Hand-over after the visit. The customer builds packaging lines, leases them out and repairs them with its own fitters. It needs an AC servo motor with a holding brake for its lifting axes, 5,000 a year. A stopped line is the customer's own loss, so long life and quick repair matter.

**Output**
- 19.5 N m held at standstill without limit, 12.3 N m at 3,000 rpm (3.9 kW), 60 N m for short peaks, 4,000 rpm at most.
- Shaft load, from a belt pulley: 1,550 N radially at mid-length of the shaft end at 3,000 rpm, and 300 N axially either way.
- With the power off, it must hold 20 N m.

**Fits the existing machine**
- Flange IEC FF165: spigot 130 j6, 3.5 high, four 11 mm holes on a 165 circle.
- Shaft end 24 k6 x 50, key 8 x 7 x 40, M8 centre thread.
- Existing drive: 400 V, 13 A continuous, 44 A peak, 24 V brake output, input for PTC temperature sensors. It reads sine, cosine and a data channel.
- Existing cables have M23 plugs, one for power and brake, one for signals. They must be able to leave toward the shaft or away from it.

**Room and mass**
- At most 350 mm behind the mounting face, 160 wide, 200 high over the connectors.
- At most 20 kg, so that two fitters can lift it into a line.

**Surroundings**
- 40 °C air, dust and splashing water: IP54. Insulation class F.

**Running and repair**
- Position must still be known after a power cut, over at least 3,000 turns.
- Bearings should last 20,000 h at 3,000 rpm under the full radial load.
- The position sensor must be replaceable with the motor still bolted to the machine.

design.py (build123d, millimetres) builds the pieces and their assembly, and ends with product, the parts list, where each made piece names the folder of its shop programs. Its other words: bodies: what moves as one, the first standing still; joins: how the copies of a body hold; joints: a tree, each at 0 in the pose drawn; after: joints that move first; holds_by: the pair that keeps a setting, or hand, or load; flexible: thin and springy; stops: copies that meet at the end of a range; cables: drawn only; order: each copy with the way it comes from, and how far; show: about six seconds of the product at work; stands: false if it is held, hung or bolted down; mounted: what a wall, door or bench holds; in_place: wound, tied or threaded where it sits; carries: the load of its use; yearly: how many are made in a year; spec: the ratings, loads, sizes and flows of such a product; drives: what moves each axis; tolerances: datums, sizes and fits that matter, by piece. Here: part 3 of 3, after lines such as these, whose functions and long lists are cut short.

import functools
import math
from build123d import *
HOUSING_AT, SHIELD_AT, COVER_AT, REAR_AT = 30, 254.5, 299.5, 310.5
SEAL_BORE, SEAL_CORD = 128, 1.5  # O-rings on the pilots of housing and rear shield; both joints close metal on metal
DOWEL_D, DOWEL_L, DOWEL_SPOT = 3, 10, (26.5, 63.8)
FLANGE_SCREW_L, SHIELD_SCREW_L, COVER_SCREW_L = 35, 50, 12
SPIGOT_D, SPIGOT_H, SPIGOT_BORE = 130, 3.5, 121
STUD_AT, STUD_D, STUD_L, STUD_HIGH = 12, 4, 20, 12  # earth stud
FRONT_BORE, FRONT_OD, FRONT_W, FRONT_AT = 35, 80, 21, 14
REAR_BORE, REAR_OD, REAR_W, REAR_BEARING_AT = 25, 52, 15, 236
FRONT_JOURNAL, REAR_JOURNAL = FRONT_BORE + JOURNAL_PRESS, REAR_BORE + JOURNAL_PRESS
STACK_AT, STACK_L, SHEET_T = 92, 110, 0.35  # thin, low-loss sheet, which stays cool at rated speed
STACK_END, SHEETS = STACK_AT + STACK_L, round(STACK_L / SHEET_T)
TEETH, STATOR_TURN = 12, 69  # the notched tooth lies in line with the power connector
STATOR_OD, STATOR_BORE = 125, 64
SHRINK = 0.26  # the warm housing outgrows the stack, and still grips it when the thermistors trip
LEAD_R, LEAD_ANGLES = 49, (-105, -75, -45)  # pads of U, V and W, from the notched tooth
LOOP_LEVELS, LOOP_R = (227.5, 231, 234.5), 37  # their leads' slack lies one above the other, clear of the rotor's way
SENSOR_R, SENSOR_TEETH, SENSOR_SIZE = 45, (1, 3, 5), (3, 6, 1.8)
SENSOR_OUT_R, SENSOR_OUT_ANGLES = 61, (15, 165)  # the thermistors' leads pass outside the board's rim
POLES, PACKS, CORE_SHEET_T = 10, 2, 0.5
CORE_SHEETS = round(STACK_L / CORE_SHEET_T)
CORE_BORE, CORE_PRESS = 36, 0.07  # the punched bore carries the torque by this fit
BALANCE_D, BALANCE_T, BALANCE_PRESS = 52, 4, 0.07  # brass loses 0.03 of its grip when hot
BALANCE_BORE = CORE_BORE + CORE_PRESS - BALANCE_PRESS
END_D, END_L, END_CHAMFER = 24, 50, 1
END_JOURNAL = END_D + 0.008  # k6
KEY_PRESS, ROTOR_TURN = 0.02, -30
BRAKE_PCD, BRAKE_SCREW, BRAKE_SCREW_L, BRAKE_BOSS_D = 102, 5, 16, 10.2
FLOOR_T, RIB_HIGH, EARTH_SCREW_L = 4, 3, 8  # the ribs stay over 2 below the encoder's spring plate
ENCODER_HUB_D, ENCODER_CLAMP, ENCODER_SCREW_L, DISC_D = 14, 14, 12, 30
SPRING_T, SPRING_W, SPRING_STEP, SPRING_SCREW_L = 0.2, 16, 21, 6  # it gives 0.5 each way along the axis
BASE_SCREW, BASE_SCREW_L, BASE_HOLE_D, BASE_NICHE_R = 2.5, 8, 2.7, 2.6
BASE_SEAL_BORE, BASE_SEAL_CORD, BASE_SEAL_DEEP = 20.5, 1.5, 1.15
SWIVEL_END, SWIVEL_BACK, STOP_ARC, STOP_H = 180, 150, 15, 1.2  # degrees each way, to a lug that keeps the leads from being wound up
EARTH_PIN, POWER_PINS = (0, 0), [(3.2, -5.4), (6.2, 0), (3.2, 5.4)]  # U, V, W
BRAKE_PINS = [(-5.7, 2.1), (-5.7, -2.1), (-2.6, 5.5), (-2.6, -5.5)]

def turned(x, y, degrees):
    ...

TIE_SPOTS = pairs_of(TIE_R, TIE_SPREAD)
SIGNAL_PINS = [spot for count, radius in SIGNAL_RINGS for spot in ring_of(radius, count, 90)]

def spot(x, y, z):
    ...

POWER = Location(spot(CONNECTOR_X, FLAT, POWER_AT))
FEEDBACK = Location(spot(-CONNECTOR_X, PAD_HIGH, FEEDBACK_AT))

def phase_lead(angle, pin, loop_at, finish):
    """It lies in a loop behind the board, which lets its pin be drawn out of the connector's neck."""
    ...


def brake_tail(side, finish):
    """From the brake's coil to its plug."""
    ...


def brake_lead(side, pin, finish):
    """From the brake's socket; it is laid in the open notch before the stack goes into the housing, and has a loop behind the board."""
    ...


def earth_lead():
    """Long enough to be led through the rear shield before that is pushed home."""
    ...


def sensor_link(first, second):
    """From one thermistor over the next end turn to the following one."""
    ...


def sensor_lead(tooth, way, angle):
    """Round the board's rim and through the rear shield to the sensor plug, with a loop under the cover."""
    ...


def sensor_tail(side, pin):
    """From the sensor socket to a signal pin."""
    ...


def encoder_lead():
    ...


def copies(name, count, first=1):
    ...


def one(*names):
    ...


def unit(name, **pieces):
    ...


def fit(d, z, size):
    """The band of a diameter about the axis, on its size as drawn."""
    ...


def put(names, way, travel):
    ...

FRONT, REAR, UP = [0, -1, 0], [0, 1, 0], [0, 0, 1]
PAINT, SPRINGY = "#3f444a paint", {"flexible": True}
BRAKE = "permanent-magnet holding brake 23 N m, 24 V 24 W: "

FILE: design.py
POWER_KIT, FEEDBACK_KIT = (f"M23 angled swivel receptacle, flange 26 x 26, {kind}: " for kind in ("power, 8 pins, 630 V 30 A", "signals, 12 pins, 160 V 7 A"))
STATOR_SHEETS, ROTOR_SHEETS = copies("Stator lamination", SHEETS), copies("Rotor lamination", CORE_SHEETS)
COILS, LINERS, CAPS, MAGNETS = copies("Coil", TEETH), copies("Slot liner", TEETH), copies("Tooth cap", 2 * TEETH), copies("Magnet", POLES * PACKS)
WEDGES, RESIN, THERMISTORS, SLEEVES = copies("Slot wedge", TEETH), copies("Slot resin", TEETH), copies("Thermistor", 3), copies("Thermistor sleeve", 3)
POWER_HEAD = one("Power elbow", "Power shell", "Power insert", "Earth pin", "Earth spring") + copies("Power pin", len(POWER_PINS)) + copies("Brake pin", len(BRAKE_PINS))
FEEDBACK_HEAD = one("Feedback elbow", "Feedback shell", "Feedback insert") + copies("Signal pin", len(SIGNAL_PINS))
POWER_FOOT, FEEDBACK_FOOT = (one(*(f"{kind} {piece}" for piece in ("base", "neck", "bond washer", "friction sleeve", "swivel seal"))) for kind in ("Power", "Feedback"))
KEY_WAY = list(Vector(spot(*turned(1, 0, ROTOR_TURN), 0)) - Vector(spot(0, 0, 0)))

product = {
    "name": "AC servo motor, 140 mm frame, with holding brake",
    "yearly": 5000,
    "pieces": {
        "Flange": {"folder": "flange", "material": "aluminium A380", "finish": "aluminium"},
        "Housing": {"folder": "housing", "material": "aluminium 6063-T6", "finish": PAINT},
        "Rear shield": {"folder": "rear_shield", "material": "aluminium A380", "finish": PAINT},
        "Cover": {"folder": "cover", "material": "aluminium A380", "finish": PAINT},
        "Cover gasket": {"folder": "cover_gasket", "material": "rubber FKM", "finish": "black rubber"},
        "Shaft": {"folder": "shaft", "material": "steel C45", "finish": "bright steel"},
        "Stator lamination": {"folder": "stator_lamination", "material": "electrical steel M270-35A", "finish": "steel"},
        "Rotor lamination": {"folder": "rotor_lamination", "material": "electrical steel M400-50A", "finish": "steel"},
        "Balance plate": {"folder": "balance_plate", "material": "brass C360", "finish": "brass"},
        "Tooth cap": {"folder": "tooth_cap", "material": "PPS-GF40", "finish": "black plastic"},
        "Slot liner": {"folder": "slot_liner", "material": "PPSU", "finish": "#e8e0c8 plastic"},
        "Slot wedge": {"folder": "slot_wedge", "material": "PPSU", "finish": "#c89040 plastic"},
        "Connection board": {"folder": "connection_board", "material": "FR4", "finish": "green"},
        "Coil": {"bought": "enamelled copper winding wire 1.06 mm, grade 2, class H, 54 turns, 6.5 A", "material": "copper", "finish": "copper", "grams": 117},
        "Slot resin": {"bought": "epoxy impregnating resin, class H", "material": "epoxy resin", "finish": "#a06828 plastic", "grams": 4.7},
        **unit("PTC thermistor 140 C, DIN 44082, bead and leads sleeved for reinforced insulation, 4 kV", Thermistor=("ceramic", "blue plastic", 0.08), Thermistor_sleeve=("aramid paper and polyimide", "#d8a040 plastic", 0.1)),
        "Magnet": {"bought": "loaf magnet NdFeB N42UH 55 x 15.5 x 4.5, nickel plated", "material": "neodymium", "finish": "nickel", "grams": 26.8},
        "Rotor band": {"bought": "glass banding tape 0.3 mm with epoxy, class H", "material": "glass fibre", "finish": "#c8b878 plastic", "grams": 12},
        **unit("ball bearing 6307-2Z/C3, 35 x 80 x 21, polyurea grease for 150 C", Front_bearing_inner=("bearing steel 100Cr6", "bright steel", 130), Front_bearing_outer=("bearing steel 100Cr6", "bright steel", 330)),
        **unit("ball bearing 6205-2Z/C3, 25 x 52 x 15, polyurea grease for 150 C", Rear_bearing_inner=("bearing steel 100Cr6", "bright steel", 40), Rear_bearing_outer=("bearing steel 100Cr6", "bright steel", 90)),
        "Wave washer": {"bought": "wave spring washer for bearing 6205, 51.6 x 43.5 x 0.6, 100 N", "material": "spring steel", "finish": "bright steel", "grams": 2.85, "flexible": True},
        "Bore circlip": {"bought": "bore circlip DIN 472 80 x 2.5, groove 83.5 x 2.65", "material": "spring steel", "finish": "blackened spring steel", "grams": 24.4},
        "Shaft circlip": {"bought": "shaft circlip DIN 471 35 x 1.5, groove 33 x 1.6", "material": "spring steel", "finish": "blackened spring steel", "grams": 4.1},
        "Bearing shim": {"bought": "shim ring 63 x 80 x 1, steel, DIN 988", "material": "steel strip, cold rolled", "finish": "steel", "grams": 14.8},
        "Output key": {"bought": "parallel key DIN6885 A 8 x 7 x 40, steel C45", "material": "steel C45", "finish": "bright steel", "grams": 16.8},
        "Brake key": {"bought": "parallel key DIN6885 A 10 x 8 x 32, steel C45", "material": "steel C45", "finish": "bright steel", "grams": 18.8},
        # it is supplied as a magnet and an armature, which are fitted apart
        **unit(BRAKE + "magnet with plug", Brake_body=("steel", "zinc steel", 900), Brake_coil=("copper, potted", "copper", 240), Brake_plug=("PPS-GF40", "black plastic", 4)),
        **unit(BRAKE + "armature on a hub bored to 35", Brake_armature=("steel", "steel", 128), Brake_spring=("spring steel", "blackened spring steel", 5), Brake_hub=("steel", "bright steel", 250)),
        "Brake socket": {"bought": "keyed blind-mating socket, 2 ways, contacts floating 1 mm each way, 3 A, 155 C", "material": "PPS-GF40", "finish": "black plastic", "grams": 1.6},
        **unit("optical multiturn encoder 36 mm, 128 sine periods, 4096 turns, 7-12 V 60 mA", Encoder_body=("aluminium", "aluminium", 36), Encoder_shaft=("stainless steel", "bright steel", 16),
               Encoder_spring_plate=("stainless spring steel 301", "bright steel", 2.1), Encoder_board=("FR4", "green", 7), Encoder_cap=("PBT-GF30", "black plastic", 4)),
        "Encoder plug": {"bought": "keyed crimp plug, 8 ways, 1.25 mm pitch, 125 C", "material": "PBT-GF30", "finish": "white plastic", "grams": 0.5},
        "Sensor plug": {"bought": "keyed crimp plug, 2 ways, 2.5 mm pitch, 125 C", "material": "PBT-GF30", "finish": "white plastic", "grams": 0.2},
        "Sensor socket": {"bought": "keyed crimp socket with screw tab, 2 ways, 2.5 mm pitch, 125 C", "material": "PBT-GF30", "finish": "white plastic", "grams": 0.6},
        # each connector is supplied open: its lower half is screwed down, the leads are crimped above it, and its upper half is slid on; the paint is left off where metal must touch
        **unit(POWER_KIT + "lower half", Power_base=("zinc", "black paint", 22), Power_neck=("zinc", "black paint", 35), Power_bond_washer=("stainless spring steel 301", "bright steel", 0.1, SPRINGY),
               Power_friction_sleeve=("rubber FKM", "black rubber", 0.2), Power_swivel_seal=("rubber FKM", "black rubber", 0.2)),
        **unit(POWER_KIT + "upper half", Power_elbow=("zinc", "black paint", 36), Power_shell=("brass", "nickel", 15), Power_insert=("PA6-GF30 V0", "#8c1c14 plastic", 6),
               Power_pin=("brass", "gold", 0.45), Earth_pin=("brass", "gold", 0.6), Earth_spring=("phosphor bronze", "tin", 0.1, SPRINGY), Brake_pin=("brass", "gold", 0.11)),
        **unit(FEEDBACK_KIT + "lower half", Feedback_base=("zinc", "black paint", 15), Feedback_neck=("zinc", "black paint", 38), Feedback_bond_washer=("stainless spring steel 301", "bright steel", 0.1, SPRINGY),
               Feedback_friction_sleeve=("rubber FKM", "black rubber", 0.2), Feedback_swivel_seal=("rubber FKM", "black rubber", 0.2)),
        **unit(FEEDBACK_KIT + "upper half", Feedback_elbow=("zinc", "black paint", 38), Feedback_shell=("brass", "nickel", 15), Feedback_insert=("PBT-GF30 V0", "#77776a plastic", 7), Signal_pin=("brass", "gold", 0.11)),
        "Port bush": {"bought": "collared cable bush for a 15 mm hole, 13.5 long", "material": "PA6-GF30 V0", "finish": "white plastic", "grams": 0.7},
        "Grommet": {"bought": "push-in silicone grommet for a 14 mm hole in a 3 mm wall, bore 10", "material": "silicone", "finish": "black rubber", "grams": 0.85},
        "Earth lug": {"bought": "crimp ring terminal M4, 1.5-2.5 mm2", "material": "copper, tinned", "finish": "tin", "grams": 0.8},
        "Flange seal": {"bought": f"ORING {SEAL_BORE}x{SEAL_CORD}", "material": "rubber FKM"},
        "Shield seal": {"bought": f"ORING {SEAL_BORE}x{SEAL_CORD}", "material": "rubber FKM"},
        "Base seal": {"bought": f"ORING {BASE_SEAL_BORE}x{BASE_SEAL_CORD}", "material": "rubber FKM"},
        "Dowel": {"bought": f"ISO2338 {DOWEL_D}x{DOWEL_L}"},
        # all screws and the stud go in with medium thread locker, but for the earth screw with its spring washer; no join names it
        "Flange screw": {"bought": f"ISO4762 M4x{FLANGE_SCREW_L}", "finish": "zinc steel"},
        "Shield screw": {"bought": f"ISO4762 M4x{SHIELD_SCREW_L}"},
        "Cover screw": {"bought": f"ISO4762 M4x{COVER_SCREW_L}"},
        "Brake screw": {"bought": f"ISO4762 M5x{BRAKE_SCREW_L}"},
        "Encoder screw": {"bought": f"ISO4762 M4x{ENCODER_SCREW_L}"},
        "Spring plate screw": {"bought": f"ISO4762 M3x{SPRING_SCREW_L}"},
        "Socket screw": {"bought": f"ISO4762 M3x{SPRING_SCREW_L}"},
        "Earth screw": {"bought": f"ISO4762 M4x{EARTH_SCREW_L}"},
        "Earth lock washer": {"bought": "DIN137 M4"},
        "Base screw": {"bought": f"ISO4762 M{BASE_SCREW}x{BASE_SCREW_L}", "finish": "blackened steel"},
        "Earth stud": {"bought": f"ROD M4x{STUD_L}", "finish": "zinc steel"},
        "Earth nut": {"bought": "ISO4032 M4", "finish": "zinc steel"},
        "Earth washer": {"bought": "ISO7089 M4", "finish": "zinc steel"},
        "Rating label": {"bought": "self-adhesive polyester label 79 x 32", "material": "PET", "finish": "#d8d8d0 plastic", "grams": 0.5},
        "Warning label": {"bought": "self-adhesive polyester label, triangle 20", "material": "PET", "finish": "#e0c83c plastic", "grams": 0.05},

        "Top label": {"bought": "self-adhesive polyester label, round 25", "material": "PET", "finish": "#e08858 plastic", "grams": 0.1},
    },
    "tolerances": {
        "Flange": {"features": [fit(SPIGOT_D, -SPIGOT_H / 2, [-0.011, 0.014])]},  # j6
        "Housing": {"features": [fit(STATOR_OD, STACK_AT + STACK_L / 2 - HOUSING_AT, "JS7")]},
        "Stator lamination": {"features": [fit(STATOR_OD + SHRINK, SHEET_T / 2, [-0.055, 0.055])]},
        "Rotor lamination": {"features": [fit(CORE_BORE, CORE_SHEET_T / 2, [-0.035, 0.035])]},
        "Balance plate": {"features": [fit(BALANCE_BORE, BALANCE_T / 2, "JS7")]},
        "Shaft": {"features": [fit(END_JOURNAL, -END_L / 2, [-0.006, 0.007]),  # k6
                               fit(FRONT_JOURNAL, FRONT_AT + FRONT_W / 2, [-0.003, 0.008]), fit(REAR_JOURNAL, REAR_BEARING_AT + REAR_W / 2, [-0.004, 0.005]),  # m5
                               fit(CORE_BORE + CORE_PRESS, STACK_AT + STACK_L / 2, "js6")]},
    },
    "bodies": {
        "frame": one("Flange"),
        "rotor": one("Shaft", "Rotor band", "Output key", "Brake key", "Front bearing inner", "Rear bearing inner", "Shaft circlip", "Brake hub", "Brake spring", "Brake armature", "Encoder shaft", "Encoder screw")
        + ROTOR_SHEETS + MAGNETS + copies("Balance plate", 2),
        "power elbow": POWER_HEAD + one("Power neck", "Power swivel seal"),
        "feedback elbow": FEEDBACK_HEAD + one("Feedback neck", "Feedback swivel seal"),
    },
    "joins": [
        *[[sheet, "Housing-1", "press"] for sheet in STATOR_SHEETS],
        *[[sheet, "Shaft-1", "press"] for sheet in ROTOR_SHEETS + copies("Balance plate", 2) + one("Front bearing inner", "Rear bearing inner", "Output key", "Brake key")],
        # the sheets carry bonding varnish
        *[[a, b, "glue"] for stack in (STATOR_SHEETS, ROTOR_SHEETS) for a, b in zip(stack, stack[1:])],
        # resin sets the whole winding, with its liners and leads, in the stack; only the main faces are named
        *[[cap, STATOR_SHEETS[0 if k < TEETH else -1], "glue"] for k, cap in enumerate(CAPS)],
        *[[coil, other, "glue"] for k, coil in enumerate(COILS) for other in (LINERS[k], CAPS[k], CAPS[k + TEETH])],
        *[[resin, other, "glue"] for k, resin in enumerate(RESIN) for other in (WEDGES[k], COILS[k])],
        ["Brake socket-1", CAPS[0], "glue"],
        *[[coil, "Connection board-1", "solder"] for coil in COILS],
        *[[sleeve, COILS[k], "glue"] for sleeve, k in zip(SLEEVES, SENSOR_TEETH)],
        *[[magnet, other, "glue"] for k, magnet in enumerate(MAGNETS) for other in (ROTOR_SHEETS[CORE_SHEETS // 4 + k // POLES * CORE_SHEETS // 2], "Rotor band-1")],
        *[[dowel, "Housing-1", "press"] for dowel in copies("Dowel", 2)],
        ["Bore circlip-1", "Flange-1", "snap"], ["Shaft circlip-1", "Shaft-1", "snap"],
        *[[grommet, "Rear shield-1", "snap"] for grommet in copies("Grommet", 2)],
        ["Brake spring-1", "Brake armature-1", "press"], ["Brake spring-1", "Brake hub-1", "press"], ["Encoder plug-1", "Encoder board-1", "press"], ["Sensor plug-1", "Sensor socket-1", "press"],
        *[[f"{kind} elbow-1", f"{kind} neck-1", "snap"] for kind in ("Power", "Feedback")],
        *[[f"{kind} shell-1", f"{kind} {other}-1", "press"] for kind in ("Power", "Feedback") for other in ("elbow", "insert")],
        *[[pin, "Power insert-1", "press"] for pin in one("Earth pin") + copies("Power pin", len(POWER_PINS)) + copies("Brake pin", len(BRAKE_PINS))],
        *[[pin, "Feedback insert-1", "press"] for pin in copies("Signal pin", len(SIGNAL_PINS))],
        ["Rating label-1", "Housing-1", "glue"], ["Top label-1", "Housing-1", "glue"], ["Warning label-1", "Rear shield-1", "glue"],
    ],
    "joints": [
        {"name": "shaft", "type": "hinge", "on": "frame", "moves": "rotor", "at": spot(0, 0, FRONT_AT + FRONT_W / 2), "axis": FRONT},
        {"name": "power swivel", "type": "hinge", "on": "frame", "moves": "power elbow", "at": list(POWER.position), "axis": UP, "range": [-SWIVEL_END, SWIVEL_BACK], "after": {"feedback swivel": SWIVEL_END},
         "holds_by": one("Power friction sleeve", "Power neck")},
        {"name": "feedback swivel", "type": "hinge", "on": "frame", "moves": "feedback elbow", "at": list(FEEDBACK.position), "axis": UP, "range": [-SWIVEL_BACK, SWIVEL_END],
         "holds_by": one("Feedback friction sleeve", "Feedback neck")},
    ],
    "stops": [{"joint": f"{kind.lower()} swivel", "at": way * end, "between": one(f"{kind} neck", f"{kind} base")} for kind, way in (("Power", -1), ("Feedback", 1)) for end in (SWIVEL_END, -SWIVEL_BACK)],
    # 1.5 N m/A when hot: 13 A at stall, 44 A at peak, which gives 61 N m cold and 56 hot; 4000 rpm at most
    "drives": [{"joint": "shaft", "by": one("Coil", "Magnet"), "rated": 19.5, "peak": 60, "speed": 24000, "brake": True}],
    # Supply, all from the servo drive, which has the fuses and the current limit, and whose stop circuit cuts the phases and the brake's current:
    #   phases U, V, W: 400 V, 13 A, 44 A peak; three power pins, three leads of 2.5 mm2, connection board, 12 coils in star
    #   earth: earth pin, 2.5 mm2, lug in the rear shield; the earth spring bonds the pin to its shell, and a bond washer each elbow to its base; a second earth on the flange's stud
    #   brake: 24 V, 1 A from the drive's brake output; brake pins 1 and 2, two leads of 0.5 mm2 for 600 V, brake socket and plug
    #   encoder: 7 to 12 V, 60 mA, with sine, cosine and data pairs; eight signal pins, keyed plug; its eight leads are drawn as one cable to the insert
    #   thermistors: 2.5 V from the drive's temperature input; two signal pins, sensor socket and plug, sleeved leads, three sleeved beads in series
    "cables": [
        *[phase_lead(*run) for run in zip(LEAD_ANGLES, POWER_PINS, LOOP_LEVELS, ("brown plastic", "black plastic", "grey plastic"))],
        earth_lead(),
        brake_tail(1, "red plastic"), brake_tail(-1, "blue plastic"), brake_lead(1, BRAKE_PINS[0], "red plastic"), brake_lead(-1, BRAKE_PINS[1], "blue plastic"),
        encoder_lead(),
        sensor_link(*SENSOR_TEETH[:2]), sensor_link(*SENSOR_TEETH[1:]),
        sensor_lead(SENSOR_TEETH[0], -1, SENSOR_OUT_ANGLES[0]), sensor_lead(SENSOR_TEETH[2], 1, SENSOR_OUT_ANGLES[1]),
        sensor_tail(-1, SIGNAL_PINS[7]), sensor_tail(1, SIGNAL_PINS[8]),
    ],
    # the stator comes with its leads; the power connector is wired while the housing's rear is open, and only the earth lug and the sensor plug pass the rear shield
    "order": [
        {"group": "stator", "steps": [
            {"put": STATOR_SHEETS[:1]}, *[put([sheet], REAR, 5) for sheet in STATOR_SHEETS[1:]],
            put(LINERS, REAR, STACK_L + 10), put(CAPS[:TEETH], FRONT, 10), put(CAPS[TEETH:], REAR, 10),
            {"put": COILS, "in_place": "wound"}, put(WEDGES, REAR, STACK_L + 30), put(THERMISTORS + SLEEVES, REAR, 15), put(one("Connection board"), REAR, 15), put(one("Brake socket"), FRONT, 20),
            {"put": RESIN, "in_place": "poured"}]},
        {"group": "wound housing", "steps": [
            {"put": one("Housing")}, put(["@stator"], REAR, 200), put(["Dowel-1"], FRONT, 15), put(["Dowel-2"], REAR, 15), put(one("Flange seal"), FRONT, 15),
            put(["Port bush-1"], UP, 20), put(["Base seal-1"], UP, 10), put(POWER_FOOT, UP, 10), put(copies("Base screw", 4), UP, 45), put(POWER_HEAD, FRONT, 30)]},
        {"group": "core", "steps": [{"put": ROTOR_SHEETS[:1]}, *[put([sheet], REAR, 5) for sheet in ROTOR_SHEETS[1:]]]},
        {"group": "rotor", "steps": [
            {"put": one("Shaft")}, put(["Balance plate-1"], REAR, 200), put(["@core"], REAR, 190), put(MAGNETS[:POLES], REAR, 190), put(MAGNETS[POLES:], REAR, 130), put(["Balance plate-2"], REAR, 80),
            {"put": one("Rotor band"), "in_place": "wound"}, put(one("Rear bearing inner", "Rear bearing outer"), REAR, 45), put(one("Brake key"), KEY_WAY, 15),
            put(one("Brake hub", "Brake spring", "Brake armature"), FRONT, 135)]},
        {"group": "shield", "steps": [{"put": one("Rear shield")}, put(one("Shield seal"), FRONT, 25), put(one("Wave washer"), FRONT, 25), put(copies("Grommet", 2), FRONT, 25)]},
        {"group": "cover", "steps": [{"put": one("Cover")}, put(one("Cover gasket"), FRONT, 15)]},
        {"put": one("Flange")},
        put(one("Front bearing inner", "Front bearing outer"), FRONT, 45), put(one("Bearing shim"), FRONT, 25), put(one("Bore circlip"), FRONT, 25),
        put(one("Brake body", "Brake coil", "Brake plug"), REAR, 20), put(copies("Brake screw", 4), REAR, 55),
        put(["@rotor"], REAR, 140), put(one("Shaft circlip"), FRONT, 70),
        put(["@wound housing"], REAR, 260), put(copies("Flange screw", len(TIE_SPOTS)), FRONT, 45),
        put(["@shield"], REAR, 45), put(copies("Shield screw", 4), REAR, 60),
        put(["Port bush-2"], UP, 20), put(["Base seal-2"], UP, 10), put(FEEDBACK_FOOT, UP, 10), put(copies("Base screw", 4, 5), UP, 45), put(FEEDBACK_HEAD, FRONT, 30),
        put(one("Sensor socket"), REAR, 40), put(one("Socket screw"), REAR, 45), put(one("Sensor plug"), REAR, 40),
        put(one("Earth lug"), REAR, 40), put(one("Earth lock washer"), REAR, 40), put(one("Earth screw"), REAR, 45),
        put(one("Encoder body", "Encoder shaft", "Encoder spring plate", "Encoder board", "Encoder cap"), REAR, 45), put(one("Encoder screw"), REAR, 45), put(copies("Spring plate screw", 2), REAR, 45),
        {"put": one("Encoder plug"), "path": [[0, 0, 12], [0, 30, 0]]},
        put(["@cover"], REAR, 20), put(copies("Cover screw", 4), REAR, 25),
        put(one("Earth stud"), UP, 15), put(["Earth nut-1"], UP, 15), put(["Earth washer-1"], UP, 15), put(["Earth washer-2"], UP, 15), put(["Earth nut-2"], UP, 15),
        put(one("Output key"), KEY_WAY, 15), put(one("Rating label", "Warning label"), [1, 0, 0], 10), put(one("Top label"), UP, 10),
    ],
    "show": [
        {"move": {"feedback swivel": SWIVEL_END}, "seconds": 0.7},
        {"move": {"power swivel": -SWIVEL_END}, "seconds": 0.7},
        {"move": {"shaft": 1080}, "seconds": 2, "steady": True},
        {"move": {"shaft": 900}, "seconds": 0.5},
        {"move": {"shaft": 0}, "seconds": 1.4},
        {"move": {"power swivel": 0, "feedback swivel": 0}, "seconds": 0.8},
    ],
    "carries": [{"on": one("Shaft"), "newtons": 1550}],
    "stands": False, "mounted": one("Flange"),
    "spec": {"size": [140, 360.5, 178], "grams": 17700, "volts": 400, "watts": 3900, "ip": 54, "mates": [["Flange-1", "PCD 165"], ["Shaft-1", "M8"]],
             "loads": [{"on": "Shaft-1", "newtons": 1550, "way": [0, 0, -1], "at": spot(0, 0, -END_L / 2)}, {"on": "Shaft-1", "newtons": 300, "way": REAR, "at": spot(0, 0, -END_L)}, {"joint": "shaft", "newton_metres": 60}]},
}
